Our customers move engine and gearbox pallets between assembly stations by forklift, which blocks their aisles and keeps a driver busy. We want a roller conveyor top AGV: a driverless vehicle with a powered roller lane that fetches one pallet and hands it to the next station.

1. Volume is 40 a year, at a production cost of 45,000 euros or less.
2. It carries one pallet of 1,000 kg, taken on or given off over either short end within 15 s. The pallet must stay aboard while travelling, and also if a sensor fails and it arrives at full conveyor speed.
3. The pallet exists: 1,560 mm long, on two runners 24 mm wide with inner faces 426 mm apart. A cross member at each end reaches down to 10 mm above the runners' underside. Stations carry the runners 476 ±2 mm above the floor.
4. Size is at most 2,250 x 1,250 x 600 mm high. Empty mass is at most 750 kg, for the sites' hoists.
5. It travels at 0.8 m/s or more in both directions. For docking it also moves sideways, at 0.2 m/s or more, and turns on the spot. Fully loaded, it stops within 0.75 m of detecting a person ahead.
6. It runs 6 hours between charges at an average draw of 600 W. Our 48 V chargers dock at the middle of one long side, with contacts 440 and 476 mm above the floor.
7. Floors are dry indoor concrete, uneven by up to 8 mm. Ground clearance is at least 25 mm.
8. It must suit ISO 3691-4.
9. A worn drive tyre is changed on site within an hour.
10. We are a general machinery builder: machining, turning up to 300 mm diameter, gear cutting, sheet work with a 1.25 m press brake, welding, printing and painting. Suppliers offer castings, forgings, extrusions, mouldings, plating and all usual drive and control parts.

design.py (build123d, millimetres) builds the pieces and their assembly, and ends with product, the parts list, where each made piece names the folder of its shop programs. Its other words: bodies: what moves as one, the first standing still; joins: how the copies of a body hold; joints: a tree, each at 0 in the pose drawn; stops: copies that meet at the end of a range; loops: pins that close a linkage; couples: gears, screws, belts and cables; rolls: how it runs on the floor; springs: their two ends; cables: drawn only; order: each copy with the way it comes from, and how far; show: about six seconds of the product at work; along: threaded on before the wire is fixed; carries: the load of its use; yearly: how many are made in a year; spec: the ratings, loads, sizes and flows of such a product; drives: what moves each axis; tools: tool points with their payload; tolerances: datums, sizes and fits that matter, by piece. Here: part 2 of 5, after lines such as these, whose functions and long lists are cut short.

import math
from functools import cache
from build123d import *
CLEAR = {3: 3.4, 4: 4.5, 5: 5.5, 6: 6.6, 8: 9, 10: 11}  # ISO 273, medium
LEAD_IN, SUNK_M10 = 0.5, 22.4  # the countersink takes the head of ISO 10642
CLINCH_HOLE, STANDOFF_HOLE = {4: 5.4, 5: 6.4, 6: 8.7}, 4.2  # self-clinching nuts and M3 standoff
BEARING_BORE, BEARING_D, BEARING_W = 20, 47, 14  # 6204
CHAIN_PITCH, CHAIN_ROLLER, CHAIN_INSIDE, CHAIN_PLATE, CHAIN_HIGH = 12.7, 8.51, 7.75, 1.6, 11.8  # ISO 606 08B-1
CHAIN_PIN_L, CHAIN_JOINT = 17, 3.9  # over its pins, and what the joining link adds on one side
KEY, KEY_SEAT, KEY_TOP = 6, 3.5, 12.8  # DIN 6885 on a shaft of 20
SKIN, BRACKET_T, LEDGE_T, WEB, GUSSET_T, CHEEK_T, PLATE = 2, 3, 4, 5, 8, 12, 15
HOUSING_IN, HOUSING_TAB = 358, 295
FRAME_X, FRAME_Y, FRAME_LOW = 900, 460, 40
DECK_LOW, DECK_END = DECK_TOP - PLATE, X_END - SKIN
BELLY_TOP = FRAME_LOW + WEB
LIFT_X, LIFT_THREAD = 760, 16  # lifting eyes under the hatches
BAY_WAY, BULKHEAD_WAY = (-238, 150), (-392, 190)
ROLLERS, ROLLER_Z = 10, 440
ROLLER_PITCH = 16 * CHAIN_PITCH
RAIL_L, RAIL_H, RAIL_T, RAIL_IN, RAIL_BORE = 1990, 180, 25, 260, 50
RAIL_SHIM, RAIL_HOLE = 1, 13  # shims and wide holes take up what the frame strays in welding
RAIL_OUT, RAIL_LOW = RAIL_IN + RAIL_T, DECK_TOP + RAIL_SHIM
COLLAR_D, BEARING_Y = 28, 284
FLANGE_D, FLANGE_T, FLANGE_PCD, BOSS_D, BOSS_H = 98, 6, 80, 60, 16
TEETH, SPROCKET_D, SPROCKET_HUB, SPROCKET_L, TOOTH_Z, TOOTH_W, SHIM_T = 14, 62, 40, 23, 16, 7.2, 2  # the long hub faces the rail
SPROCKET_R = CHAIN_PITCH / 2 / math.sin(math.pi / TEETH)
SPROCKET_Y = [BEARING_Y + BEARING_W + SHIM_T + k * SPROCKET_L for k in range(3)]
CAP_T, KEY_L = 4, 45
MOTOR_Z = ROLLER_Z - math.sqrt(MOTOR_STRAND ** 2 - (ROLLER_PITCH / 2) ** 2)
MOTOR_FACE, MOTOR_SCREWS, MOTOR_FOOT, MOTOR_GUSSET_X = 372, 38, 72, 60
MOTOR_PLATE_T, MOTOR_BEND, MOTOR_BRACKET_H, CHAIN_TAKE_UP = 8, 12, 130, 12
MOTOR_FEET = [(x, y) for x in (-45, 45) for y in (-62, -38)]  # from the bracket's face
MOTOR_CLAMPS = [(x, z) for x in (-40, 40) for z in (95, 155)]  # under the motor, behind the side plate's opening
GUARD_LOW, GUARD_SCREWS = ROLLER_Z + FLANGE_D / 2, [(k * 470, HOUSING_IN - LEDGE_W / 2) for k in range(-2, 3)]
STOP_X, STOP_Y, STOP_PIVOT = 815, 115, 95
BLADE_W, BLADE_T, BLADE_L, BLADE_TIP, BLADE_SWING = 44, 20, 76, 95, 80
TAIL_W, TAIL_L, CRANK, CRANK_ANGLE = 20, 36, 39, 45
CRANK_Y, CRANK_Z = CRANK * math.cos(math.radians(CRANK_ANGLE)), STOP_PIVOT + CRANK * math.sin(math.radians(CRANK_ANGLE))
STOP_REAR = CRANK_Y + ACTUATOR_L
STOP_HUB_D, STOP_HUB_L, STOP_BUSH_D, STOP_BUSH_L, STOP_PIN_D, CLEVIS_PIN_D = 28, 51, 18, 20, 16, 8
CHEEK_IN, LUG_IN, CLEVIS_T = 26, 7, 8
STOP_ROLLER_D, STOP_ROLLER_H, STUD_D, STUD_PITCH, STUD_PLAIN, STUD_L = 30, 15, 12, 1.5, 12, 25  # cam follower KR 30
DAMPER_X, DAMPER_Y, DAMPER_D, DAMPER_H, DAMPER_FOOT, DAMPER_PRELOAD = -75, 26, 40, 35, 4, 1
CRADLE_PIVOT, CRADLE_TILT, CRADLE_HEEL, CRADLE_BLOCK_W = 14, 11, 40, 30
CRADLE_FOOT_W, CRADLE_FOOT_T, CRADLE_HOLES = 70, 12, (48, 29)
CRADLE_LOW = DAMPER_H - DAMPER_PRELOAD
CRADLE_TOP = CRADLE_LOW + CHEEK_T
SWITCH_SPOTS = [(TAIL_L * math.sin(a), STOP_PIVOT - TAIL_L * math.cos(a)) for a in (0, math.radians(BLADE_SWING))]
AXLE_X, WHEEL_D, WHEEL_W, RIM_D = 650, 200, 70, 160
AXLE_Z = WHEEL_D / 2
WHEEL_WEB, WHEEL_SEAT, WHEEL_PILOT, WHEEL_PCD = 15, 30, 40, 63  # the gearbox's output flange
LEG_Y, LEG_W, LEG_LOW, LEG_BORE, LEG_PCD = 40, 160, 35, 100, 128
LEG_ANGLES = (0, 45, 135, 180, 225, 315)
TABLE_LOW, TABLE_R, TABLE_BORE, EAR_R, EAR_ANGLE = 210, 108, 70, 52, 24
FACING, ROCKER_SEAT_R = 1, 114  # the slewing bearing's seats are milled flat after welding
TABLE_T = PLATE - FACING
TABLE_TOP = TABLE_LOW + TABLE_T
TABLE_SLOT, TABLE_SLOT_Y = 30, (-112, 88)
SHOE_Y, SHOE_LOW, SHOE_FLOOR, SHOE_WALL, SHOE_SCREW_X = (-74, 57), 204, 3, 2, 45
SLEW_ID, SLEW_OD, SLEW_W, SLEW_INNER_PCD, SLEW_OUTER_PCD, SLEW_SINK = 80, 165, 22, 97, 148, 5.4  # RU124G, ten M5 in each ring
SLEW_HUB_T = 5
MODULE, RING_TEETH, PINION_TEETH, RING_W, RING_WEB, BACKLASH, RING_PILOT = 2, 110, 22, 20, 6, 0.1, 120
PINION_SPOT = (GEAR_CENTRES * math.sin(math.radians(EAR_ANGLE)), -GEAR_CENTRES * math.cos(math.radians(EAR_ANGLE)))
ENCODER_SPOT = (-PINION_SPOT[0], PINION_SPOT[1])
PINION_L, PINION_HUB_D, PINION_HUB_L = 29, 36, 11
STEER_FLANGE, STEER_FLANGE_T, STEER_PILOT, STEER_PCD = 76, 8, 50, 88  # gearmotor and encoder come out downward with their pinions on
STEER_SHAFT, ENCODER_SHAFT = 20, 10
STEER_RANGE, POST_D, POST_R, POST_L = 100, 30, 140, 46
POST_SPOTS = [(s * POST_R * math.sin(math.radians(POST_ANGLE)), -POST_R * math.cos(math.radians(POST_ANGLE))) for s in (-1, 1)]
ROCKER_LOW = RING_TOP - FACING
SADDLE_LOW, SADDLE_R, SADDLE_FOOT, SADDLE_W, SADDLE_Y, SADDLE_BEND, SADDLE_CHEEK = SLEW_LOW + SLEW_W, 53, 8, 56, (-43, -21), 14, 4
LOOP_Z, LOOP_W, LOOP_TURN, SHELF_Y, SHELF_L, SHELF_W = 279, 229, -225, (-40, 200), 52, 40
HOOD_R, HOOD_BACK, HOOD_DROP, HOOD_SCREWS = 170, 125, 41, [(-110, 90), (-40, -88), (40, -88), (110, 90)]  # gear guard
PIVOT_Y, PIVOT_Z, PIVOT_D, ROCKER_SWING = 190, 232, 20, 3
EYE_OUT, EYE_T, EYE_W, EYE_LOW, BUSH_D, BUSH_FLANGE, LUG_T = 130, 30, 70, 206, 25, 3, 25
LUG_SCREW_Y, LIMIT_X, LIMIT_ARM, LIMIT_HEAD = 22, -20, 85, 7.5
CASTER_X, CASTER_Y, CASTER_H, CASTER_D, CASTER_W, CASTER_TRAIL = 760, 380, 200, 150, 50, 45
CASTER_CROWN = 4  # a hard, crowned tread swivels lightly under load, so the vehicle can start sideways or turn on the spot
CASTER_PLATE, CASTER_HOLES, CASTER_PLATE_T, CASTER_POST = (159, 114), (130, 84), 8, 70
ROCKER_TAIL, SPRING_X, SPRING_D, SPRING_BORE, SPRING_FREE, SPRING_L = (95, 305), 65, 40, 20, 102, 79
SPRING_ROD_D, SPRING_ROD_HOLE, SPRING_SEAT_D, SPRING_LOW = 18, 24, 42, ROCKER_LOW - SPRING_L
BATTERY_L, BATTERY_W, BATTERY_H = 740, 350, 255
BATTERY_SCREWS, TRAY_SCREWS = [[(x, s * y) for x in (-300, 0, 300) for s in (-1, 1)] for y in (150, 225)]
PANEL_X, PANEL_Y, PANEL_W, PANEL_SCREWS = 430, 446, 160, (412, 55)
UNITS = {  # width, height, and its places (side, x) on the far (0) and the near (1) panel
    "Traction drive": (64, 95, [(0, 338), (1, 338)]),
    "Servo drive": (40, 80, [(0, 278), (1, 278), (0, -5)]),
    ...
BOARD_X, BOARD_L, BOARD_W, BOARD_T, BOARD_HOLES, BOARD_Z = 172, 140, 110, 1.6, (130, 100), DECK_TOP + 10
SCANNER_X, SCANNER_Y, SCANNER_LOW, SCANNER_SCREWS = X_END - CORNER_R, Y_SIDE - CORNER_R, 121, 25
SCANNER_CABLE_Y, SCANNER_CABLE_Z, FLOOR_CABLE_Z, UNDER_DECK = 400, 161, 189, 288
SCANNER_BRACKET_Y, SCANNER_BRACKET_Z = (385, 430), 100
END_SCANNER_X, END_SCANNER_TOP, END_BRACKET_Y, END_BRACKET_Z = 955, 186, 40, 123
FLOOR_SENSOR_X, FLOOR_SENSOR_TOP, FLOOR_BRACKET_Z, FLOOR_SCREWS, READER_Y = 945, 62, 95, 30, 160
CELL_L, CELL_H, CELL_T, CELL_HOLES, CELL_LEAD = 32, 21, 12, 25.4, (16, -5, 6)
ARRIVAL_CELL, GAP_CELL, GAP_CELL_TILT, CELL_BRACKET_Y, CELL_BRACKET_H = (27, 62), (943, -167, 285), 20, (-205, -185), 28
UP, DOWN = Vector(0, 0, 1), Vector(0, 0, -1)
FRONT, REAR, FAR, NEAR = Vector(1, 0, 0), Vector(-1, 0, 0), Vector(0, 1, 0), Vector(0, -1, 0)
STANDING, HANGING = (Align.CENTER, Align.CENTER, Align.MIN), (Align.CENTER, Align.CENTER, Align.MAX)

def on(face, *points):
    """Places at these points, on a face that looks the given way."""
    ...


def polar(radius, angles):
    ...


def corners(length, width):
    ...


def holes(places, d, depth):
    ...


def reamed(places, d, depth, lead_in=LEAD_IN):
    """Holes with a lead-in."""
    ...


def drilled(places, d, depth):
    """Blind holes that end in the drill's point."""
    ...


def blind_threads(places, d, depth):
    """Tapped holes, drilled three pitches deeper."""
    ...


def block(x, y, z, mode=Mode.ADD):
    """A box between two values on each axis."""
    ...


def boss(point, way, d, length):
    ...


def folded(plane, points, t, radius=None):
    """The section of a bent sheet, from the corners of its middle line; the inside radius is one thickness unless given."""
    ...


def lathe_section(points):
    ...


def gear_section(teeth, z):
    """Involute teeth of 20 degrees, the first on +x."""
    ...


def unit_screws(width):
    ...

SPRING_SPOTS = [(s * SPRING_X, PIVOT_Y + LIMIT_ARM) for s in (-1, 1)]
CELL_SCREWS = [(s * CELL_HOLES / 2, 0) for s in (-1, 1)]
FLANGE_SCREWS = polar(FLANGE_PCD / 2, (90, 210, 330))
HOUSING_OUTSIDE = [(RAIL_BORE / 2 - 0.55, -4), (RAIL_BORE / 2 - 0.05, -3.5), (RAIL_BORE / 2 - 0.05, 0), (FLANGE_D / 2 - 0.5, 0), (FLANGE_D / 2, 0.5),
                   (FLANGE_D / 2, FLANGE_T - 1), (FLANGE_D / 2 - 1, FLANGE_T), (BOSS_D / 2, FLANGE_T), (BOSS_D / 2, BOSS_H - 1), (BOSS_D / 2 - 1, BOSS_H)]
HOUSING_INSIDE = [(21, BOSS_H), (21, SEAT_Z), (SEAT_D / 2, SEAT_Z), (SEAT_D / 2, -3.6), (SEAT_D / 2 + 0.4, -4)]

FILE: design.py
def make_bearing_housing():
    with BuildPart() as p:
        revolve(lathe_section(HOUSING_OUTSIDE + HOUSING_INSIDE), Axis.Z)
        holes(on(UP, *[(u, v, FLANGE_T) for u, v in FLANGE_SCREWS]), CLEAR[6], FLANGE_T)
    return p.part


SPROCKET_TOP = SPROCKET_L - TOOTH_Z  # z = 0 is the middle of the teeth
TOOTH_SIDE = [(SPROCKET_HUB / 2, -TOOTH_W / 2), (SPROCKET_D / 2 - 4, -TOOTH_W / 2), (SPROCKET_D / 2, 1 - TOOTH_W / 2)]
SPROCKET_OUTSIDE = [(SPROCKET_HUB / 2 - 0.5, -TOOTH_Z), (SPROCKET_HUB / 2, 0.5 - TOOTH_Z), *TOOTH_SIDE, *[(r, -z) for r, z in reversed(TOOTH_SIDE)],
                    (SPROCKET_HUB / 2, SPROCKET_TOP - 0.5), (SPROCKET_HUB / 2 - 0.5, SPROCKET_TOP)]
SPROCKET_INSIDE = [(BEARING_BORE / 2 + 0.5, SPROCKET_TOP), (BEARING_BORE / 2, SPROCKET_TOP - 0.5),
                   (BEARING_BORE / 2, 0.5 - TOOTH_Z), (BEARING_BORE / 2 + 0.5, -TOOTH_Z)]
SEAT_R, SEAT_ANGLE, FLANK_R, FLANK_ANGLE = 4.4, 60, 17, 24  # ISO 606 tooth gap


def tooth_gap():
    """One side of the gap on +y: the seat's lowest point, its end, and the middle and end of the flank."""
    centre = Vector(0, SPROCKET_R)
    flank_centre = centre + Vector(0, -SEAT_R - FLANK_R).rotate(Axis.Z, SEAT_ANGLE)
    flank = [flank_centre + Vector(0, FLANK_R).rotate(Axis.Z, SEAT_ANGLE - a) for a in (0, FLANK_ANGLE / 2, FLANK_ANGLE)]
    return [centre + Vector(0, -SEAT_R), *flank]


def make_sprocket():
    low, seat_end, middle, top = tooth_gap()
    left = [Vector(-v.X, v.Y) for v in (seat_end, middle, top)]
    with BuildPart() as p:
        revolve(lathe_section(SPROCKET_OUTSIDE + SPROCKET_INSIDE), Axis.Z)
        with BuildSketch(mode=Mode.PRIVATE) as gap:
            with BuildLine():
                ThreePointArc(left[0], low, seat_end)
                ThreePointArc(seat_end, middle, top)
                ThreePointArc(*left)
                Polyline(top, top + (0, 3), left[2] + (0, 3), left[2])
            make_face()
        with BuildSketch():
            with PolarLocations(0, TEETH):
                add(gap.sketch)
        extrude(amount=TOOTH_W / 2, both=True, mode=Mode.SUBTRACT)
        block((-KEY / 2, KEY / 2), (0, KEY_TOP), (-SPROCKET_L, SPROCKET_L), Mode.SUBTRACT)
    return p.part


def make_end_cap():
    with BuildPart() as p:
        with BuildSketch():
            Circle(COLLAR_D / 2)
            Circle(CLEAR[8] / 2, mode=Mode.SUBTRACT)
        extrude(amount=CAP_T)
    return p.part


def make_chain_guard():  # lies on the bearing housings and on the far housing's ledge
    with BuildPart() as p:
        block((-RAIL_L / 2, RAIL_L / 2), (RAIL_OUT + 2, HOUSING_IN - 2), (0, SKIN))
        holes(on(UP, *[(x, y, SKIN) for x, y in GUARD_SCREWS]), CLEAR[5], SKIN)
    return p.part


def make_motor_bracket():
    t = MOTOR_PLATE_T
    with BuildPart() as p:
        line = [(-t / 2, MOTOR_BRACKET_H), (-t / 2, t / 2), (-MOTOR_FOOT, t / 2)]
        extrude(folded(Plane.YZ, line, t, MOTOR_BEND), MOTOR_GUSSET_X + 10, both=True)
        holes(on(FAR, *[(x, 0, z - BELLY_TOP) for x, z in MOTOR_CLAMPS]), 8, t)
        holes(on(UP, *[(x, y, t) for x, y in MOTOR_FEET]), CLEAR[6], t)
    return p.part


def make_motor_plate():  # slackened from outside, it sinks with the motor until the chain is taut
    low, top = MOTOR_CLAMPS[0][1] - 22 - MOTOR_Z, MOTOR_SCREWS + 16
    with BuildPart() as p:
        with BuildSketch(Plane.XZ):
            with Locations((0, (low + top) / 2)):
                RectangleRounded(2 * MOTOR_GUSSET_X, top - low, 10)
            Circle(COLLAR_D / 2 + 3, mode=Mode.SUBTRACT)
            with Locations(*corners(2 * MOTOR_SCREWS, 2 * MOTOR_SCREWS)):
                Circle(CLEAR[8] / 2, mode=Mode.SUBTRACT)
            with Locations(*[(x, z - MOTOR_Z) for x, z in MOTOR_CLAMPS]):
                SlotCenterToCenter(CHAIN_TAKE_UP, CLEAR[8], rotation=90, mode=Mode.SUBTRACT)
        extrude(amount=MOTOR_PLATE_T)
    return p.part


def make_motor_gusset():  # keeps the sprocket in line under the chain's pull
    toe, top = MOTOR_PLATE_T + WEB - MOTOR_FOOT, MOTOR_BRACKET_H - MOTOR_PLATE_T - WEB
    with BuildPart() as p:
        with BuildSketch(Plane.YZ):
            Polygon((0, MOTOR_BEND + 2), (0, top), (-8, top), (toe, 8), (toe, 0), (-MOTOR_BEND - 2, 0), align=None)
        extrude(amount=WEB / 2, both=True)
    return p.part


# ================================================================ load stop
def make_stop_base():  # the cradle's floor: wide over the dampers, narrow under the actuator
    outer, inner, tail = DAMPER_X - 20, CRADLE_HEEL, 25
    with BuildPart() as p:
        with BuildSketch(Plane.XY.offset(CRADLE_LOW)) as outline:
            Polygon((outer, -50), (inner + 5, -50), (inner + 5, 62), (tail, 100), (tail, STOP_REAR + 40), (-tail, STOP_REAR + 40), (-tail, 100), (-inner - 5, 62), (outer, 50), align=None)
            fillet(outline.vertices(), 8)
        extrude(amount=CHEEK_T)
    return p.part


def make_cradle_eye():  # its heel rests on the deck, and its toe ends the dampers' stroke
    tilt = math.radians(CRADLE_TILT)
    toe = CRADLE_PIVOT - (CRADLE_PIVOT - CRADLE_HEEL * math.sin(tilt)) / math.cos(tilt)
    with BuildPart() as p:
        with BuildSketch(Plane.XZ):
            Polygon((-CRADLE_HEEL, CRADLE_LOW), (-CRADLE_HEEL, toe), (-6, 1.5), (24, 1.5), (28, 0), (CRADLE_HEEL, 0), (CRADLE_HEEL, CRADLE_LOW), align=None)
        extrude(amount=-CHEEK_T)
        reamed(on(FAR, (0, CHEEK_T, CRADLE_PIVOT)), STOP_PIN_D, CHEEK_T)
    return p.part


def make_cradle_block():  # finished and bushed on the bench, and screwed to the deck
    with BuildPart() as p:
        Box(CRADLE_BLOCK_W, STOP_HUB_L, 2 * CRADLE_PIVOT)
        with Locations((0, 0, -CRADLE_PIVOT)):
            Box(CRADLE_FOOT_W, STOP_HUB_L, CRADLE_FOOT_T, align=STANDING)
        reamed(on(FAR, (0, STOP_HUB_L / 2, 0)), STOP_BUSH_D, STOP_HUB_L)
        holes(on(UP, *[(x, y, CRADLE_FOOT_T - CRADLE_PIVOT) for x, y in corners(*CRADLE_HOLES)]), CLEAR[10], CRADLE_FOOT_T)
    return p.part


def make_stop_cheek():
    with BuildPart() as p:
        with BuildSketch(Plane.YZ) as outline:
            Polygon((-30, CRADLE_TOP), (54, CRADLE_TOP), (54, STOP_PIVOT + 8), (10, STOP_PIVOT + 18), (-19, STOP_PIVOT + 18), align=None)
            fillet(outline.vertices().filter_by(lambda v: v.Y > STOP_PIVOT), 12)
        extrude(amount=CHEEK_T)
        reamed(on(FRONT, (CHEEK_T, 0, STOP_PIVOT)), STOP_PIN_D, CHEEK_T)
        holes(on(FRONT, *[(CHEEK_T, y, z) for y, z in SWITCH_SPOTS]), 12, CHEEK_T)
        holes(on(FRONT, *[(CHEEK_T, ARRIVAL_CELL[0] + u, ARRIVAL_CELL[1]) for u, _ in CELL_SCREWS]), 3, CHEEK_T)
    return p.part


def make_stop_lug():
    with BuildPart() as p:
        with BuildSketch(Plane.YZ) as outline:
            Polygon((-13, CRADLE_TOP), (32, CRADLE_TOP), (12, CRANK_Z + 13), (-13, CRANK_Z + 13), align=None)
            fillet(outline.vertices().filter_by(lambda v: v.Y > CRANK_Z), 10)
        extrude(amount=CLEVIS_T)
        reamed(on(FRONT, (CLEVIS_T, 0, CRANK_Z)), CLEVIS_PIN_D, CLEVIS_T)
    return p.part


STUD_SEAT, STUD_TAP = STUD_D + 0.02, STUD_L + 2 * STUD_PITCH


def make_stop_blade():  # the pallet leans on the roller on its tip; the round top sinks with it, so the blade swings away under load
    with BuildPart() as p:
        with BuildSketch(Plane.YZ):
            SlotCenterPoint((0, BLADE_L / 2), (0, 0), BLADE_W)
            SlotCenterPoint((0, -TAIL_L / 2), (0, 0), TAIL_W)
            SlotCenterPoint((CRANK_Y / 2, CRANK_Z - STOP_PIVOT), (0, CRANK_Z - STOP_PIVOT), 26)
            Circle(STOP_HUB_D / 2, mode=Mode.SUBTRACT)
            with Locations((0, BLADE_TIP)):
                Rectangle(BLADE_W, BLADE_W, align=(Align.CENTER, Align.MIN), mode=Mode.SUBTRACT)
        extrude(amount=BLADE_T / 2, both=True)
        tip = on(UP, (0, 0, BLADE_TIP))
        reamed(tip, STUD_SEAT, STUD_PLAIN)
        holes(tip, STUD_D, STUD_TAP)
        drilled(tip, STUD_D - STUD_PITCH, STUD_TAP + 3 * STUD_PITCH)
        reamed(on(FRONT, (BLADE_T / 2, CRANK_Y, CRANK_Z - STOP_PIVOT)), CLEVIS_PIN_D, BLADE_T)
    return p.part


def make_stop_hub():
    with BuildPart() as p:
        Cylinder(STOP_HUB_D / 2, STOP_HUB_L)
        reamed(on(UP, (0, 0, STOP_HUB_L / 2)), STOP_BUSH_D, STOP_HUB_L)
    return p.part


CLIPS = {STOP_PIN_D: (12, 23, 1.3), CLEVIS_PIN_D: (6, 12, 0.7)}  # DIN 6799: groove, outside, thickness
PIN_GRIP = {STOP_PIN_D: 2 * (CHEEK_IN + CHEEK_T) + 0.7, CLEVIS_PIN_D: 2 * (LUG_IN + CLEVIS_T) + 0.7}


def pin_outline(d):
    """A headed pin with a groove for its E-clip; z = 0 under the head."""
    r, grip, (groove, _, clip) = d / 2 - 0.02, PIN_GRIP[d], CLIPS[d]
    return [(r + 2.02 - 0.5, -3), (r + 2.02, -2.5), (r + 2.02, 0), (r, 0), (r, grip), (groove / 2, grip), (groove / 2, grip + clip + 0.1),
            (r, grip + clip + 0.1), (r, grip + 3.5), (r - 0.5, grip + 4)]


def solid_of(outline):
    with BuildPart() as p:
        revolve(lathe_section([(0, outline[0][1]), *outline, (0, outline[-1][1])]), Axis.Z)
    return p.part


def make_stop_pin():
    return solid_of(pin_outline(STOP_PIN_D))


def make_clevis_pin():
    return solid_of(pin_outline(CLEVIS_PIN_D))


# ================================================================ rocker and steered drive unit
OUTER_SCREWS, INNER_HOLES = [polar(pcd / 2, range(18, 360, 36)) for pcd in (SLEW_OUTER_PCD, SLEW_INNER_PCD)]
INNER_SCREWS = [(x, y) for x, y in INNER_HOLES if abs(x) > TABLE_SLOT / 2]  # the cables' slot lies under the other two
LIMIT_SPOTS = [(LIMIT_X, PIVOT_Y + s * LIMIT_ARM) for s in (-1, 1)]
FLANGE_HOLES = polar(STEER_PCD / 2, range(45, 360, 90))
STEER_SCREWS, ENCODER_SCREWS = [[(x + u, y + v) for u, v in FLANGE_HOLES] for x, y in (PINION_SPOT, ENCODER_SPOT)]
SHOE_SCREWS = [(-SHOE_SCREW_X, 0), (SHOE_SCREW_X, 0)]
SADDLE_SCREWS = [(0, s * SLEW_INNER_PCD / 2) for s in (-1, 1)]
LEG_SCREWS = polar(LEG_PCD / 2, LEG_ANGLES)
WHEEL_SCREWS = polar(WHEEL_PCD / 2, range(0, 360, 60))


def make_rocker():  # carries the steered wheel on one side of its pivot and is sprung on the other
    half = [(70, -100), (100, -40), (EYE_OUT, PIVOT_Y - 55), (EYE_OUT, PIVOT_Y + 55), ROCKER_TAIL]
    with BuildPart() as p:
        with BuildSketch() as outline:
            Polygon(*half, *[(-x, y) for x, y in reversed(half)], align=None)
            fillet(outline.vertices(), 15)
            Circle(RING_PILOT / 2 + 0.2, mode=Mode.SUBTRACT)
        extrude(amount=PLATE)
        Cylinder(ROCKER_SEAT_R, FACING, align=STANDING, mode=Mode.SUBTRACT)
        holes(on(UP, *[(x, y, PLATE) for x, y in OUTER_SCREWS + HOOD_SCREWS]), 5, PLATE)
        holes(on(UP, *[(x, y, PLATE) for x, y in POST_SPOTS]), CLEAR[10], PLATE)
        holes(on(UP, *[(x, y, PLATE) for x, y in LIMIT_SPOTS]), 12, PLATE)
        holes(on(UP, *[(x, y, PLATE) for x, y in SPRING_SPOTS]), SPRING_ROD_HOLE, PLATE)
    return p.part


def make_spring_rod():  # hangs from the deck and guides a die spring; its long lower screw draws the spring up to length
    with BuildPart() as p:
        Cylinder(SPRING_ROD_D / 2, DECK_LOW - SPRING_LOW, align=STANDING)
        blind_threads(on(UP, (0, 0, DECK_LOW - SPRING_LOW)) + on(DOWN, (0, 0, 0)), 10, 38)
    return p.part


def make_spring_seat():
    with BuildPart() as p:
        with BuildSketch():
            Circle(SPRING_SEAT_D / 2)
            Circle(CLEAR[10] / 2, mode=Mode.SUBTRACT)
        extrude(amount=WEB)
    return p.part


def make_gear_guard():  # roofs the pinions' path under the deck's slots
    flat = HOOD_R - 2 * SKIN
    side = flat * math.tan(math.radians(22.5))
    edge = [(side, -flat), (flat, -side), (flat, HOOD_BACK)]
    line = [(flat - 10, SKIN / 2), (HOOD_R - SKIN / 2, SKIN / 2), (HOOD_R - SKIN / 2, -HOOD_DROP)]
    with BuildPart() as p:
        with BuildSketch():
            Polygon(*edge, *[(-x, y) for x, y in reversed(edge)], align=None)
            with Locations((0, HOOD_BACK)):
                RectangleRounded(190, 2 * (HOOD_BACK + 66), 30, mode=Mode.SUBTRACT)
        extrude(amount=SKIN)
        for angle in (-45, -90, -135):
            extrude(folded(Plane.XZ.rotated((0, 0, angle)), line, SKIN), side - 3, both=True)
        for s in (-1, 1):
            extrude(folded(Plane.XZ.offset(side - 3), [(s * x, z) for x, z in line], SKIN), HOOD_BACK + side - 6, dir=FAR)
        holes(on(UP, *[(x, y, SKIN) for x, y in HOOD_SCREWS]), CLEAR[5], SKIN)
    return p.part


def make_rocker_eye():
    with BuildPart() as p:
        block((-EYE_T / 2, EYE_T / 2), (-EYE_W / 2, EYE_W / 2), (EYE_LOW - PIVOT_Z, ROCKER_LOW - PIVOT_Z))
        reamed(on(FRONT, (EYE_T / 2, 0, 0)), BUSH_D, EYE_T)
    return p.part


BUSH_OUTSIDE = [(17, -BUSH_FLANGE), (17.5, 0.5 - BUSH_FLANGE), (17.5, 0), (BUSH_D / 2 + 0.02, 0), (BUSH_D / 2 + 0.02, EYE_T - 3), (BUSH_D / 2 - 0.4, EYE_T - 2)]
BUSH_INSIDE = [(PIVOT_D / 2 + 0.03, EYE_T - 2), (PIVOT_D / 2 + 0.03, 0.5 - BUSH_FLANGE), (PIVOT_D / 2 + 0.53, -BUSH_FLANGE)]
PIVOT_PIN_L, PIVOT_NECK = LUG_T + BUSH_FLANGE + EYE_T, 18
PIVOT_OUTSIDE = [(13.5, -5), (14, -4.5), (14, 0), (PIVOT_D / 2 - 0.01, 0), (PIVOT_D / 2 - 0.01, LUG_T / 2 - 4.5), (PIVOT_NECK / 2, LUG_T / 2 - 4.5),
                 (PIVOT_NECK / 2, LUG_T / 2 + 4.5), (PIVOT_D / 2 - 0.01, LUG_T / 2 + 4.5), (PIVOT_D / 2 - 0.01, PIVOT_PIN_L - 1), (PIVOT_D / 2 - 1, PIVOT_PIN_L)]


def make_rocker_bush():
    with BuildPart() as p:
        revolve(lathe_section(BUSH_OUTSIDE + BUSH_INSIDE), Axis.Z)
    return p.part


def make_rocker_pin():
    return solid_of(PIVOT_OUTSIDE)


def make_steering_stop():
    with BuildPart() as p:
        Cylinder(POST_D / 2, POST_L, align=HANGING)
        blind_threads(on(UP, (0, 0, 0)), 10, 20)
    return p.part


RING_TIP = MODULE * (RING_TEETH / 2 + 1)
RING_OUTSIDE = [(RING_TIP, -RING_W), (RING_TIP, 0), (RING_PILOT / 2, 0), (RING_PILOT / 2, 3), (RING_PILOT / 2 - 1, 4)]
RING_INSIDE = [(RING_PILOT / 2 - 4, 4), (RING_PILOT / 2 - 5, 3), (RING_PILOT / 2 - 5, 1 - RING_WEB), (63, 1 - RING_WEB), (63, -RING_WEB),
               (SLEW_OD / 2, -RING_WEB), (SLEW_OD / 2, 1 - RING_W), (SLEW_OD / 2 + 1, -RING_W)]


def make_ring_gear():
    with BuildPart() as p:
        extrude(gear_section(RING_TEETH, -RING_W), RING_W, dir=UP)
        Cylinder(RING_PILOT / 2, 4, align=STANDING)
        chamfer(p.edges().group_by(Axis.Z)[-1], 1)
        revolve(lathe_section([(0, 4), *RING_INSIDE, (0, -RING_W)]), Axis.Z, mode=Mode.SUBTRACT)
        holes(on(UP, *[(x, y, 0) for x, y in OUTER_SCREWS]), CLEAR[5], RING_WEB)
    return p.part


PINION_TIP, PINION_SCREW_Z = MODULE * (PINION_TEETH / 2 + 1), 5.5


def pinion_bore(d):
    return [(d / 2 + 0.5, PINION_L), (d / 2, PINION_L - 0.5), (d / 2, 0.5), (d / 2 + 0.5, 0)]


def pinion(bore, keyed):
    with BuildPart() as p:
        extrude(gear_section(PINION_TEETH, PINION_HUB_L), PINION_L - PINION_HUB_L, dir=UP)
        Cylinder(PINION_HUB_D / 2, PINION_HUB_L, align=STANDING)
        revolve(lathe_section([(0, PINION_L), *pinion_bore(bore), (0, 0)]), Axis.Z, mode=Mode.SUBTRACT)
        holes(on(NEAR, (0, -PINION_HUB_D / 2, PINION_SCREW_Z)), 5, PINION_HUB_D / 2)
        if keyed:
            block((0, KEY_TOP), (-KEY / 2, KEY / 2), (0, PINION_L), Mode.SUBTRACT)
    return p.part


def make_steering_pinion():
    return pinion(STEER_SHAFT, keyed=True)


def make_encoder_pinion():
    return pinion(ENCODER_SHAFT, keyed=False)


SLEW_HUB_OUTSIDE = [(TABLE_BORE / 2 - 0.55, -3), (TABLE_BORE / 2 - 0.05, -2.5), (TABLE_BORE / 2 - 0.05, 0), (59, 0), (59, SLEW_HUB_T),
                    (SLEW_ID / 2 - 0.015, SLEW_HUB_T), (SLEW_ID / 2 - 0.015, SLEW_HUB_T + 11), (SLEW_ID / 2 - 1, SLEW_HUB_T + 12)]
SLEW_HUB_INSIDE = [(33, SLEW_HUB_T + 12), (31, SLEW_HUB_T + 10), (31, -2), (32, -3)]


def make_slew_hub():
    with BuildPart() as p:
        revolve(lathe_section(SLEW_HUB_OUTSIDE + SLEW_HUB_INSIDE), Axis.Z)
        holes(on(UP, *[(x, y, SLEW_HUB_T) for x, y in INNER_SCREWS]), CLEAR[5], SLEW_HUB_T)
        holes(on(UP, *[(x, y, SLEW_HUB_T) for x, y in SADDLE_SCREWS]), 5, SLEW_HUB_T)
    return p.part


def make_turntable():
    with BuildPart() as p:
        with BuildSketch():
            Circle(TABLE_R)
            for x, y in (PINION_SPOT, ENCODER_SPOT):
                SlotCenterPoint((x / 2, y / 2), (x, y), 2 * EAR_R)
            SlotCenterPoint((0, PINION_SPOT[1]), PINION_SPOT, 2 * EAR_R)
            Circle(TABLE_BORE / 2, mode=Mode.SUBTRACT)
            with Locations((0, sum(TABLE_SLOT_Y) / 2)):
                RectangleRounded(TABLE_SLOT, TABLE_SLOT_Y[1] - TABLE_SLOT_Y[0], 5, mode=Mode.SUBTRACT)  # for the cable shoe
        extrude(amount=TABLE_T)
        holes(on(UP, (*PINION_SPOT, TABLE_T), (*ENCODER_SPOT, TABLE_T)), STEER_PILOT, TABLE_T)
        holes(on(UP, *[(x, y, TABLE_T) for x, y in STEER_SCREWS + ENCODER_SCREWS + INNER_SCREWS + SHOE_SCREWS]), 5, TABLE_T)
    return p.part


SHOE_OUT = TABLE_SLOT / 2 - 0.3
SHOE_IN = SHOE_OUT - SHOE_WALL


def make_cable_shoe():  # carries the leads over the tyre and keeps them off the slot's edges
    wing, top = TABLE_LOW - SHOE_LOW, TABLE_TOP - 4 - SHOE_LOW
    with BuildPart() as p:
        with BuildSketch():
            SlotCenterToCenter(2 * SHOE_SCREW_X, 18)
        extrude(amount=wing)
        block((-SHOE_OUT, SHOE_OUT), SHOE_Y, (0, top))
        block((-SHOE_IN, SHOE_IN), SHOE_Y, (SHOE_FLOOR, top), Mode.SUBTRACT)
        chamfer(p.edges().filter_by(Axis.X).filter_by_position(Axis.Z, SHOE_FLOOR - 0.1, SHOE_FLOOR + 0.1), 1.5)
        with Locations(*[(s * (SHOE_IN - 1.25), y) for s in (-1, 1) for y in (SHOE_Y[0] + 12, SHOE_Y[1] - 10)]):
            Box(2.5, 6, SHOE_FLOOR, align=STANDING, mode=Mode.SUBTRACT)  # for cable ties
        holes(on(UP, *[(x, y, wing) for x, y in SHOE_SCREWS]), CLEAR[5], wing)
    return p.part


def make_cable_saddle():  # turns with the wheel, and holds the moving end of the cable loop
    floor, half, (back, front) = LOOP_Z - SADDLE_LOW, SADDLE_W / 2, SADDLE_Y
    with BuildPart() as p:
        block((-half, half), SADDLE_Y, (0, floor))
        fillet(p.edges().filter_by(Axis.X).group_by(Axis.Z)[-1].sort_by(Axis.Y)[-1], SADDLE_BEND)
        for s in (-1, 1):
            block((s * (half - SADDLE_CHEEK), s * half), (back + 10, front), (0, floor + 10))
        block((-half, half), (back + 3, back + 9), (floor - 9, floor - 6), Mode.SUBTRACT)  # for a cable tie
        with BuildSketch():
            Circle(SADDLE_R)
            Circle(SLEW_HUB_INSIDE[1][0], mode=Mode.SUBTRACT)
        extrude(amount=SADDLE_FOOT)
        holes(on(UP, *[(x, y, SADDLE_FOOT) for x, y in SADDLE_SCREWS]), CLEAR[5], SADDLE_FOOT)
    return p.part


def make_wheel_leg():
    low, top = LEG_LOW - AXLE_Z, TABLE_LOW - AXLE_Z
    half = [(LEG_W / 2 - 25, low), (LEG_W / 2, low + 25), (LEG_W / 2, top)]
    with BuildPart() as p:
        with BuildSketch(Plane.XZ):
            Polygon(*half, *[(-x, z) for x, z in reversed(half)], align=None)
            Circle(LEG_BORE / 2, mode=Mode.SUBTRACT)
            with Locations((0, top)):
                RectangleRounded(TABLE_SLOT, 28, 6, mode=Mode.SUBTRACT)  # cable way
        extrude(amount=-PLATE)
        holes(on(FAR, *[(x, PLATE, z) for x, z in LEG_SCREWS]), 8, PLATE)
    return p.part


def make_leg_gusset():
    with BuildPart() as p:
        with BuildSketch(Plane.YZ):
            Polygon((0, -6), (0, -42), (6, -42), (30, -6), (30, 0), (6, 0), align=None)
        extrude(amount=GUSSET_T / 2, both=True)
    return p.part


WHEEL_OUTSIDE = [(RIM_D / 2 - 0.5, 0), (RIM_D / 2 + 0.04, 2), (RIM_D / 2 + 0.04, WHEEL_W - 2), (RIM_D / 2 - 0.5, WHEEL_W)]
CUP_WALL = RIM_D / 2 - 10
WHEEL_CUP = [(CUP_WALL + 1, WHEEL_W), (CUP_WALL, WHEEL_W - 1), (CUP_WALL, WHEEL_SEAT + 4), (CUP_WALL - 4, WHEEL_SEAT), (WHEEL_PILOT / 2 + 1, WHEEL_SEAT), (WHEEL_PILOT / 2, WHEEL_SEAT - 1)]
WHEEL_DISH = [(WHEEL_PILOT / 2, WHEEL_SEAT - WHEEL_WEB), (CUP_WALL - 4, WHEEL_SEAT - WHEEL_WEB), (CUP_WALL, WHEEL_SEAT - WHEEL_WEB - 4), (CUP_WALL, 1), (CUP_WALL + 1, 0)]


def make_wheel_hub():  # it is free of the gearbox after 45, before it meets the steering motor
    with BuildPart() as p:
        revolve(lathe_section(WHEEL_OUTSIDE + WHEEL_CUP + WHEEL_DISH), Axis.Z)
        holes(on(UP, *[(x, y, WHEEL_SEAT) for x, y in WHEEL_SCREWS]), CLEAR[8], WHEEL_WEB)
    return p.part


# ================================================================ carriers of the electrics
def panel_screws(side):
    return [(x + u, v) for width, _, spots in UNITS.values() for where, x in spots if where == side for u, v in unit_screws(width)]


def electrical_panel(side):
    half = (PANEL_W - SKIN) / 2
    with BuildPart() as p:
        line = [(-half, 20), (-half, SKIN / 2), (half, SKIN / 2), (half, 20)]
        extrude(folded(Plane.YZ, line, SKIN), PANEL_X, both=True)
        with BuildSketch():
            with Locations(*corners(2 * PANEL_SCREWS[0], 2 * PANEL_SCREWS[1])):
                SlotOverall(10, CLEAR[6])  # the welded deck plates stray lengthwise
        extrude(amount=SKIN, mode=Mode.SUBTRACT)
        holes(on(UP, *[(x, y, SKIN) for x, y in panel_screws(side)]), CLINCH_HOLE[4], SKIN)
        holes(on(UP, *[(BOARD_X + x, y, SKIN) for x, y in corners(*BOARD_HOLES)]), STANDOFF_HOLE, SKIN)
    return p.part


def make_power_panel():
    return electrical_panel(0)


def make_control_panel():
    return electrical_panel(1)


def make_interface_board():
    with BuildPart() as p:
        with BuildSketch():
            RectangleRounded(BOARD_L, BOARD_W, 2)
            with Locations(*corners(*BOARD_HOLES)):
                Circle(1.6, mode=Mode.SUBTRACT)
        extrude(amount=BOARD_T)
    return p.part

def make_battery_tray():  # screwed under the frame; with the vehicle hoisted by its eyes onto stands, it is let down with the battery
    with BuildPart() as p:
        with BuildSketch():
            RectangleRounded(BATTERY_L - 60, 2 * (TRAY_SCREWS[1][1] + 18), 15)
            with GridLocations(300, 0, 2, 1):
                RectangleRounded(220, 220, 30, mode=Mode.SUBTRACT)
        extrude(amount=-WEB)
        holes(on(UP, *[(x, y, 0) for x, y in BATTERY_SCREWS]), CLEAR[8], WEB)
        holes(on(UP, *[(x, y, 0) for x, y in TRAY_SCREWS]), CLEAR[6], WEB)
    return p.part


SCANNER_HOLES = polar(SCANNER_SCREWS, range(0, 360, 90))


def make_scanner_bracket():
    x, y = SCANNER_X - FRAME_X, SCANNER_Y
    y0, y1, shelf = SCANNER_BRACKET_Y[0] - 15, SCANNER_BRACKET_Y[1] + 15, SCANNER_LOW - WEB / 2
    with BuildPart() as p:
        line = [(WEB / 2, SCANNER_BRACKET_Z - 15), (WEB / 2, shelf), (x + 38, shelf)]
        extrude(folded(Plane.XZ.offset(-y0), line, WEB, 8), y1 - y0, dir=FAR)
        with BuildSketch(Plane.XY.offset(SCANNER_LOW - WEB)):
            with Locations((x, y)):
                Circle(38)
            with Locations((20, y1)):
                Rectangle(x + 18, y - y1, align=Align.MIN)
        extrude(amount=WEB)
        holes(on(UP, *[(x + u, y + v, SCANNER_LOW) for u, v in SCANNER_HOLES]), CLEAR[5], WEB)
        holes(on(FRONT, *[(WEB, v, SCANNER_BRACKET_Z) for v in SCANNER_BRACKET_Y]), CLEAR[5], WEB)
    return p.part


def make_end_scanner_bracket():
    x, shelf = END_SCANNER_X - FRAME_X, END_SCANNER_TOP + WEB / 2
    with BuildPart() as p:
        line = [(WEB / 2, END_BRACKET_Z - 9), (WEB / 2, shelf), (x + SCANNER_SCREWS + 10, shelf)]
        extrude(folded(Plane.XZ, line, WEB, 8), END_BRACKET_Y + 8, both=True)
        holes(on(UP, *[(x + u, v, END_SCANNER_TOP + WEB) for u, v in SCANNER_HOLES]), CLEAR[5], WEB)
        holes(on(FRONT, *[(WEB, s * END_BRACKET_Y, END_BRACKET_Z) for s in (-1, 1)]), CLEAR[5], WEB)
    return p.part


def make_sensor_bracket():  # aluminium, so that it doesn't shield the floor sensors
    shelf = FLOOR_SENSOR_TOP + BRACKET_T / 2
    with BuildPart() as p:
        line = [(BRACKET_T / 2, FLOOR_BRACKET_Z + 15), (BRACKET_T / 2, shelf), (FLOOR_SENSOR_X - FRAME_X + 15, shelf)]
        extrude(folded(Plane.XZ, line, BRACKET_T, 4), FLOOR_SCREWS + 15, both=True)
        holes(on(FRONT, *[(BRACKET_T, s * FLOOR_SCREWS, FLOOR_BRACKET_Z) for s in (-1, 1)]), CLEAR[5], BRACKET_T)
        holes(on(UP, *[(FLOOR_SENSOR_X - FRAME_X, s * FLOOR_SCREWS, FLOOR_SENSOR_TOP + BRACKET_T) for s in (-1, 1)]), CLEAR[5], BRACKET_T)
    return p.part


GAP_CELL_PLACE = Pos(GAP_CELL) * Rot(Y=GAP_CELL_TILT) * Location(Plane((0, 0, 0), x_dir=REAR, z_dir=FAR))


def make_photocell_bracket():
    x, y = FRAME_X + BRACKET_T / 2, GAP_CELL[1] - BRACKET_T / 2
    with BuildPart() as p:
        line = [(x, CELL_BRACKET_Y[0] - 10), (x, y), (GAP_CELL[0] + CELL_L / 2 + 4, y)]
        extrude(folded(Plane.XY.offset(UNDER_DECK), line, BRACKET_T), CELL_BRACKET_H / 2, both=True)
        holes(on(FRONT, *[(FRAME_X + BRACKET_T, v, UNDER_DECK) for v in CELL_BRACKET_Y]), CLEAR[5], BRACKET_T)
        holes([GAP_CELL_PLACE * Pos(spot) for spot in CELL_SCREWS], 3, BRACKET_T)
    return p.part


# ================================================================ bought: standard parts
SOCKET = {3: 2.5, 4: 3, 5: 4, 6: 5, 8: 6, 10: 8}


def hex_socket(z, across, depth):
    with BuildSketch(Plane.XY.offset(z)) as section:
        RegularPolygon(across / 2, 6, major_radius=False)
    extrude(section.sketch, -depth, mode=Mode.SUBTRACT)


def shank(d, length):
    return [(0, -length), (d / 2 - 0.1 * d, -length), (d / 2, 0.1 * d - length), (d / 2, 0)]


@cache
def cap_screw(d, length):  # ISO 4762
    head = {3: 5.5, 4: 7, 5: 8.5, 6: 10, 8: 13, 10: 16}[d] / 2
    with BuildPart() as p:
        revolve(lathe_section([*shank(d, length), (head, 0), (head, 0.9 * d), (head - 0.09 * d, d), (0, d)]), Axis.Z)
        hex_socket(d, SOCKET[d], 0.55 * d)
    return p.part


@cache
def button_screw(d, length):  # ISO 7380
    head, high, key = {5: (4.75, 2.75, 3), 6: (5.25, 3.3, 4), 8: (7, 4.4, 5)}[d]
    with BuildPart() as p:
        revolve(lathe_section([*shank(d, length), (head, 0), (head, 0.15 * high), (0.8 * head, 0.6 * high), (0.5 * head, high), (0, high)]), Axis.Z)
        hex_socket(high, key, 0.6 * high)
    return p.part


def sunk_screw(length):  # ISO 10642 M10
    cone = (SUNK_M10 - 10) / 2
    with BuildPart() as p:
        revolve(lathe_section([*shank(10, length)[:-1], (5, -cone), (SUNK_M10 / 2, 0), (0, 0)]), Axis.Z)
        hex_socket(0, 6, 3.6)
    return p.part


def set_screw(d, length):  # ISO 4026
    with BuildPart() as p:
        revolve(lathe_section([*shank(d, length), (0, 0)]), Axis.Z)
        hex_socket(0, d / 2, 0.39 * length)
    return p.part


def hex_head(high):  # M12, 18 across flats
    with BuildPart() as p:
        with BuildSketch():
            RegularPolygon(9, 6, major_radius=False)
        extrude(amount=high)
        revolve(lathe_section([(0, 0), (9, 0), (11, 1.5), (11, high - 1.5), (9, high), (0, high)]), Axis.Z, mode=Mode.INTERSECT)
    return p.part


def make_limit_screw():  # ISO 4017
    with BuildPart() as p:
        add(hex_head(LIMIT_HEAD))
        revolve(lathe_section([*shank(12, 35), (0, 0)]), Axis.Z)
    return p.part


def make_thin_nut():  # ISO 4035
    with BuildPart() as p:
        add(hex_head(6))
        Hole(6)
    return p.part


@cache
def ring(bore, outside, high):
    with BuildPart() as p:
        Cylinder(outside / 2, high, align=STANDING)
        Hole(bore / 2)
    return p.part


def clinch_nut(d):
    outside, high = {4: (7.9, 2), 5: (8.7, 2), 6: (11, 4)}[d]
    with BuildPart() as p:
        Cylinder(outside / 2, high, align=STANDING)
        Cylinder(CLINCH_HOLE[d] / 2, 0.9, align=HANGING)
        Hole(d / 2)
    return p.part


def e_clip(d):  # DIN 6799
    groove, outside, thick = CLIPS[d]
    with BuildPart() as p:
        add(ring(groove, outside, thick))
        block((0, outside), (-0.42 * groove, 0.42 * groove), (0, thick), Mode.SUBTRACT)
    return p.part


def make_key():  # DIN 6885 A
    with BuildPart() as p:
        with BuildSketch(Plane.XZ.offset(KEY_SEAT - BEARING_BORE / 2)):
            SlotOverall(KEY_L, KEY, rotation=90)
        extrude(amount=-KEY)
    return p.part


def make_lifting_eye():  # DIN 580 M16; the four take upright slings from a spreader
    with BuildPart() as p:
        revolve(lathe_section([*shank(LIFT_THREAD, 27), (17.5, 0), (17.5, 6), (10, 13), (0, 13)]), Axis.Z)
        with Locations(*on(FRONT, (0, 0, 32))):
            Torus(24.5, 7)
    return p.part


def make_rail_shim():
    with BuildPart() as p:
        with BuildSketch():
            Circle(RAIL_T / 2)
            Circle(CLEAR[10] / 2, mode=Mode.SUBTRACT)
        extrude(amount=RAIL_SHIM)
    return p.part


def chain(centres, wraps):
    """Anticlockwise round sprockets at these centres, from the top of the first, over so many teeth of each; the joining link's clip faces -z."""
    pins, tooth = [], 0
    for centre, following, wrap in zip(centres, centres[1:] + centres[:1], wraps):
        *seated, leaving = [Vector(centre) + v for v in polar(SPROCKET_R, [90 + (tooth + k) * 360 / TEETH for k in range(wrap + 1)])]
        strand = Vector(following) - centre
        pins += seated + [leaving + strand.normalized() * k * CHAIN_PITCH for k in range(round(strand.length / CHAIN_PITCH))]
        tooth += wrap
    links = list(zip(pins, pins[1:] + pins[:1]))
    with BuildPart() as p:
        with BuildSketch():
            with Locations(*pins):
                Circle(CHAIN_ROLLER / 2)
        extrude(amount=CHAIN_INSIDE / 2, both=True)
        widths = (CHAIN_INSIDE, CHAIN_INSIDE + 2 * CHAIN_PLATE, CHAIN_PIN_L)  # the outer plates fill the room of the pins' ends
        for layer, (inner, outer) in enumerate(zip(widths, widths[1:])):
            with BuildSketch(*[Plane.XY.offset(s * (inner + outer) / 4) for s in (-1, 1)]):
                for a, b in links[layer::2]:
                    SlotCenterPoint((a + b) / 2, b, CHAIN_HIGH - layer)
            extrude(amount=(outer - inner) / 4, both=True)
        with BuildSketch(Plane.XY.offset(-CHAIN_PIN_L / 2)):
            SlotCenterPoint((pins[-7] + pins[-6]) / 2, pins[-6], CHAIN_ROLLER)
        extrude(amount=-CHAIN_JOINT)
    return p.part


def make_chain():  # 46 links
    return chain([(0, 0), (ROLLER_PITCH, 0)], (7, 7))


def make_motor_chain():  # 64 links
    return chain([(0, 0), (ROLLER_PITCH / 2, MOTOR_Z - ROLLER_Z), (ROLLER_PITCH, 0)], (5, 4, 5))


# ================================================================ bought: running gear
def make_tyre():
    r, rim = WHEEL_D / 2, RIM_D / 2
    with BuildPart() as p:
        revolve(lathe_section([(rim, 0), (rim + 5, 0), (r - 3, 2), (r, 6), (r, WHEEL_W - 6), (r - 3, WHEEL_W - 2), (rim + 5, WHEEL_W), (rim, WHEEL_W)]), Axis.Z)
    return p.part


OUTPUT_FACE, OUTPUT_BACK, TRACTION_FLANGE = WHEEL_SEAT - WHEEL_W / 2, 15, LEG_Y + PLATE
TRACTION_PLUGS = [(-12, 140, 56), (2, 180, 56), (17, 206, 56)]  # power, brake and encoder


def make_traction_gearmotor():
    with BuildPart() as p:
        boss((0, OUTPUT_BACK + 0.5, 0), FAR, LEG_BORE - 0.04, TRACTION_FLANGE - OUTPUT_BACK - 0.5)  # planetary gearbox
        boss((0, TRACTION_FLANGE, 0), FAR, 146, 10)
        block((-80, 80), (0, 100), (-80, LEG_LOW - AXLE_Z + 2), Mode.SUBTRACT)
        boss((0, TRACTION_FLANGE + 10, 0), FAR, 90, 13)
        with BuildSketch(Plane.XZ.offset(-78)):  # servo motor
            RectangleRounded(80, 80, 16)
        extrude(amount=-100)
        boss((0, 178, 0), FAR, 78, 32)  # brake
        boss((0, 210, 0), FAR, 64, 20)  # encoder
        for x, y, z in TRACTION_PLUGS:
            block((x - 8, x + 8), (y, y + 22), (20, z + 8))
        holes(on(FAR, *[(x, TRACTION_FLANGE + 10, z) for x, z in LEG_SCREWS]), CLEAR[8], 10)
        holes(on(NEAR, (0, OUTPUT_BACK + 0.5, 0)), 50.1, 30)
    return p.part


def make_traction_output():
    with BuildPart() as p:
        boss((0, OUTPUT_FACE, 0), FAR, 80, OUTPUT_BACK - OUTPUT_FACE)
        boss((0, OUTPUT_FACE, 0), NEAR, WHEEL_PILOT - 0.03, 4)
        boss((0, OUTPUT_BACK, 0), FAR, 50, 30)
        holes(on(NEAR, *[(x, OUTPUT_FACE, z) for x, z in WHEEL_SCREWS]), 8, 18)
    return p.part


def make_slewing_inner():
    with BuildPart() as p:
        revolve(lathe_section([(SLEW_ID / 2, 0), (61, 0), (61, SLEW_W / 2 - 3), (64, SLEW_W / 2), (61, SLEW_W / 2 + 3), (61, SLEW_W), (SLEW_ID / 2, SLEW_W)]), Axis.Z)
        holes(on(UP, *[(x, y, SLEW_W) for x, y in INNER_HOLES]), CLEAR[5], SLEW_W)
        holes(on(UP, *[(x, y, SLEW_W) for x, y in INNER_HOLES]), 9.5, SLEW_SINK)
    return p.part


def make_slewing_outer():
    with BuildPart() as p:
        revolve(lathe_section([(SLEW_OD / 2, 0), (61.1, 0), (61.1, SLEW_W / 2 - 3), (64.1, SLEW_W / 2), (61.1, SLEW_W / 2 + 3), (61.1, SLEW_W), (SLEW_OD / 2, SLEW_W)]), Axis.Z)
        holes(on(DOWN, *[(x, y, 0) for x, y in OUTER_SCREWS]), CLEAR[5], SLEW_W)
        holes(on(DOWN, *[(x, y, 0) for x, y in OUTER_SCREWS]), 9.5, SLEW_SINK)
    return p.part


STEER_PLUGS, ENCODER_PLUG = [(-46, 18, -95), (-55, 18, -120)], (45, 18, -35)  # power and feedback; the absolute encoder
SHAFT_TOP = TABLE_T + PINION_L + 0.5  # from the flange: shaft and key run through the whole pinion


def square_flange():
    with BuildPart() as p:
        with BuildSketch():
            RectangleRounded(STEER_FLANGE, STEER_FLANGE, 8)
            with Locations(*FLANGE_HOLES):
                Circle(CLEAR[5] / 2, mode=Mode.SUBTRACT)
        extrude(amount=-STEER_FLANGE_T)
        boss((0, 0, 0), UP, STEER_PILOT - 0.03, 3)
    return p.part


def make_steering_gearmotor():
    with BuildPart() as p:
        add(square_flange())
        boss((0, 0, 0), DOWN, 68, 70)  # planetary gearbox
        with BuildSketch(Plane.XY.offset(-70)):  # servo motor
            RectangleRounded(60, 60, 12)
        extrude(amount=-70)
        boss((0, 0, -140), DOWN, 54, 18)  # encoder
        for x, y, z in STEER_PLUGS:
            block((x - 5, -26), (y - 5, y + 5), (z - 14, z))
        holes(on(UP, (0, 0, 3)), STEER_SHAFT + 0.1, 33)
    return p.part


def make_steering_output():
    with BuildPart() as p:
        boss((0, 0, -29.5), UP, STEER_SHAFT, SHAFT_TOP + 29.5)
        block((0, KEY_TOP - 0.3), (-KEY / 2, KEY / 2), (SHAFT_TOP - 28, SHAFT_TOP))
    return p.part


def make_steering_encoder():
    x, y, z = ENCODER_PLUG
    with BuildPart() as p:
        add(square_flange())
        boss((0, 0, 0), DOWN, 58, 56)
        block((15, x + 5), (y - 5, y + 5), (z - 14, z))
        holes(on(UP, (0, 0, 3)), ENCODER_SHAFT + 0.1, 23)
    return p.part


def make_encoder_shaft():
    with BuildPart() as p:
        boss((0, 0, -19.5), UP, ENCODER_SHAFT, SHAFT_TOP + 19.5)
    return p.part


RACE_Z = CASTER_H - CASTER_PLATE_T - 10


def make_caster_plate():
    with BuildPart() as p:
        with BuildSketch(Plane.XY.offset(CASTER_H)):
            RectangleRounded(*CASTER_PLATE, 12)
            with Locations(*corners(*CASTER_HOLES)):
                Circle(CLEAR[10] / 2, mode=Mode.SUBTRACT)
        extrude(amount=-CASTER_PLATE_T)
        boss((0, 0, RACE_Z), UP, 100, 10)
        boss((0, 0, RACE_Z), DOWN, 24, 18.2)  # kingpin and its nut
        boss((0, 0, RACE_Z - 18.2), DOWN, 36, 9)
    return p.part


def make_caster_fork():
    axle, leg, crown = (-CASTER_TRAIL, CASTER_D / 2), CASTER_W / 2 + 1, RACE_Z - 18
    with BuildPart() as p:
        boss((0, 0, RACE_Z - 0.05), DOWN, 96, 10)
        block((-48, 44), (-leg - 6, leg + 6), (crown, crown + 8))
        with BuildSketch(Plane.XZ.offset(leg), Plane.XZ.offset(-leg - 6)):
            Polygon((44, crown), (-48, crown), (axle[0] - 22, axle[1]), (axle[0] + 18, axle[1] - 12), align=None)
            with Locations(axle):
                Circle(22)
        extrude(amount=6)
        boss((axle[0], -leg - 6, axle[1]), FAR, 20, 2 * leg + 12)
        for way in (NEAR, FAR):
            boss(Vector(axle[0], 0, axle[1]) + way * (leg + 6), way, 24, 8)
        holes(on(UP, (0, 0, RACE_Z)), 24.1, 18)
    return p.part


def make_caster_wheel():
    r, w = CASTER_D / 2, CASTER_W / 2
    side = [(10.05, w + 0.8), (24, w + 0.8), (28, w - 12), (r - 22, w - 12), (r - 18, w), (r - CASTER_CROWN, w)]
    with BuildPart() as p:
        with BuildSketch(Plane.XZ):
            with BuildLine():
                flanks = Polyline(*[(x, -z) for x, z in reversed(side)], *side)
                ThreePointArc(flanks @ 1, (r, 0), flanks @ 0)
            make_face()
        revolve(axis=Axis.Z)
    return p.part


# ================================================================ bought: conveyor and stop drives
CONVEYOR_PLUGS = [(-225, 19, -8), (-225, 35, -16)]  # power; encoder and brake


def make_conveyor_gearmotor():
    with BuildPart() as p:
        with BuildSketch(Plane.XZ):  # right-angle gearbox
            RectangleRounded(96, 96, 10)
        extrude(amount=-75)
        boss((-48, 39, 0), REAR, 72, 125)  # brushless motor
        boss((-173, 39, 0), REAR, 68, 42)  # brake
        for plug in CONVEYOR_PLUGS:
            boss(plug, FRONT, 14, 10)
        holes(on(NEAR, *[(x, 0, z) for x, z in corners(2 * MOTOR_SCREWS, 2 * MOTOR_SCREWS)]), 8, 18)
        holes(on(NEAR, (0, 0, 0)), COLLAR_D + 0.1, 40)
    return p.part


def make_conveyor_output():
    shoulder, end = SPROCKET_Y[2] - MOTOR_FACE, SPROCKET_Y[1] - MOTOR_FACE + 0.5
    with BuildPart() as p:
        boss((0, shoulder, 0), FAR, COLLAR_D, 39.5 - shoulder)
        boss((0, end, 0), FAR, BEARING_BORE, shoulder - end)
        block((-KEY / 2, KEY / 2), (end, shoulder), (0, KEY_TOP - 0.3))
        holes(on(NEAR, (0, end, 0)), 8, 18)
    return p.part


def make_stop_actuator():  # about its rear pin
    with BuildPart() as p:
        with BuildSketch(Plane.YZ):
            SlotCenterPoint((-10, 0), (0, 0), 20)
        extrude(amount=LUG_IN - 0.3, both=True)
        with BuildSketch(Plane.XZ.offset(18)):  # gearbox
            with Locations((0, -22)):
                RectangleRounded(40, 82, 10)
        extrude(amount=30)
        with BuildSketch(Plane.XZ.offset(48)):  # fluted tube
            RectangleRounded(32, 40, 5)
            with GridLocations(32, 14, 2, 2):
                Circle(2, mode=Mode.SUBTRACT)
        extrude(amount=106)
        boss((0, -48, -42), NEAR, 38, 70)  # motor
        holes(on(FRONT, (LUG_IN, 0, 0)), CLEVIS_PIN_D, 2 * LUG_IN)
        holes(on(NEAR, (0, -154, 0)), 16.1, 104)
    return p.part


def make_actuator_rod():  # about its front pin
    with BuildPart() as p:
        with BuildSketch(Plane.YZ):
            Circle(9)
            Rectangle(26, 16, align=(Align.MIN, Align.CENTER))
        extrude(amount=LUG_IN + CLEVIS_T, both=True)
        block((-BLADE_T / 2 - 0.4, BLADE_T / 2 + 0.4), (-10, 20), (-10, 10), Mode.SUBTRACT)
        boss((0, 26, 0), FAR, 16, 105)
        holes(on(FRONT, (20, 0, 0)), CLEVIS_PIN_D, 40)
    return p.part


def make_stop_damper():  # as fitted, under its preload
    r, top = DAMPER_D / 2, CRADLE_LOW
    outside = [(CLEAR[8] / 2, 0), (r - 5, 0), (r - 1, 8), (r, top / 2), (r - 1, top - 8), (r - 5, top)]
    inside = [(9, top), (r - 7, top / 2), (9, DAMPER_FOOT), (CLEAR[8] / 2, DAMPER_FOOT)]
    with BuildPart() as p:
        revolve(lathe_section(outside + inside), Axis.Z)
    return p.part


def make_stop_roller_stud():
    top = STOP_ROLLER_H
    with BuildPart() as p:
        revolve(lathe_section([*shank(STUD_D, STUD_L), (11.5, 0), (11.5, 0.5), (7.5, 0.5), (7.5, top - 0.5), (11.5, top - 0.5), (11.5, top), (0, top)]), Axis.Z)
        hex_socket(top, 6, 4)
    return p.part


def make_stop_roller():
    low, top, r = 0.55, STOP_ROLLER_H - 0.55, STOP_ROLLER_D / 2
    with BuildPart() as p:
        with BuildSketch(Plane.XZ):
            with BuildLine():
                Polyline((r - 0.3, top), (7.55, top), (7.55, low), (r - 0.3, low))
                ThreePointArc((r - 0.3, low), (r, STOP_ROLLER_H / 2), (r - 0.3, top))  # crowned
            make_face()
        revolve(axis=Axis.Z)
    return p.part


SWITCH_L = 50


def make_stop_switch():
    with BuildPart() as p:
        Cylinder(6, SWITCH_L, align=STANDING)
    return p.part


# ================================================================ bought: electrics
BATTERY_PLUGS = [(x, BATTERY_W / 2 + 15, BAY_WAY[1] - FRAME_LOW) for x in (-290, -250, -215, -185)]  # charge, plus, minus, data


def make_battery():
    with BuildPart() as p:
        with BuildSketch():
            RectangleRounded(BATTERY_L, BATTERY_W, 6)
        extrude(amount=BATTERY_H)
        holes(on(DOWN, *[(x, y, 0) for x, y in BATTERY_SCREWS]), 8, 14)
        for s in (-1, 1):  # lifting handles
            block((s * 245 - 20, s * 245 + 20), (s * -100, s * -10), (BATTERY_H, BATTERY_H + 8))
            block((s * 245 - 12, s * 245 + 20), (s * -90, s * -20), (BATTERY_H, BATTERY_H + 8), Mode.SUBTRACT)
        for plug in BATTERY_PLUGS:
            boss(plug, NEAR, 24, 15)
    return p.part


def panel_unit(name):
    return footed_case(*UNITS[name][:2], finned="drive" in name or name == "Converter")
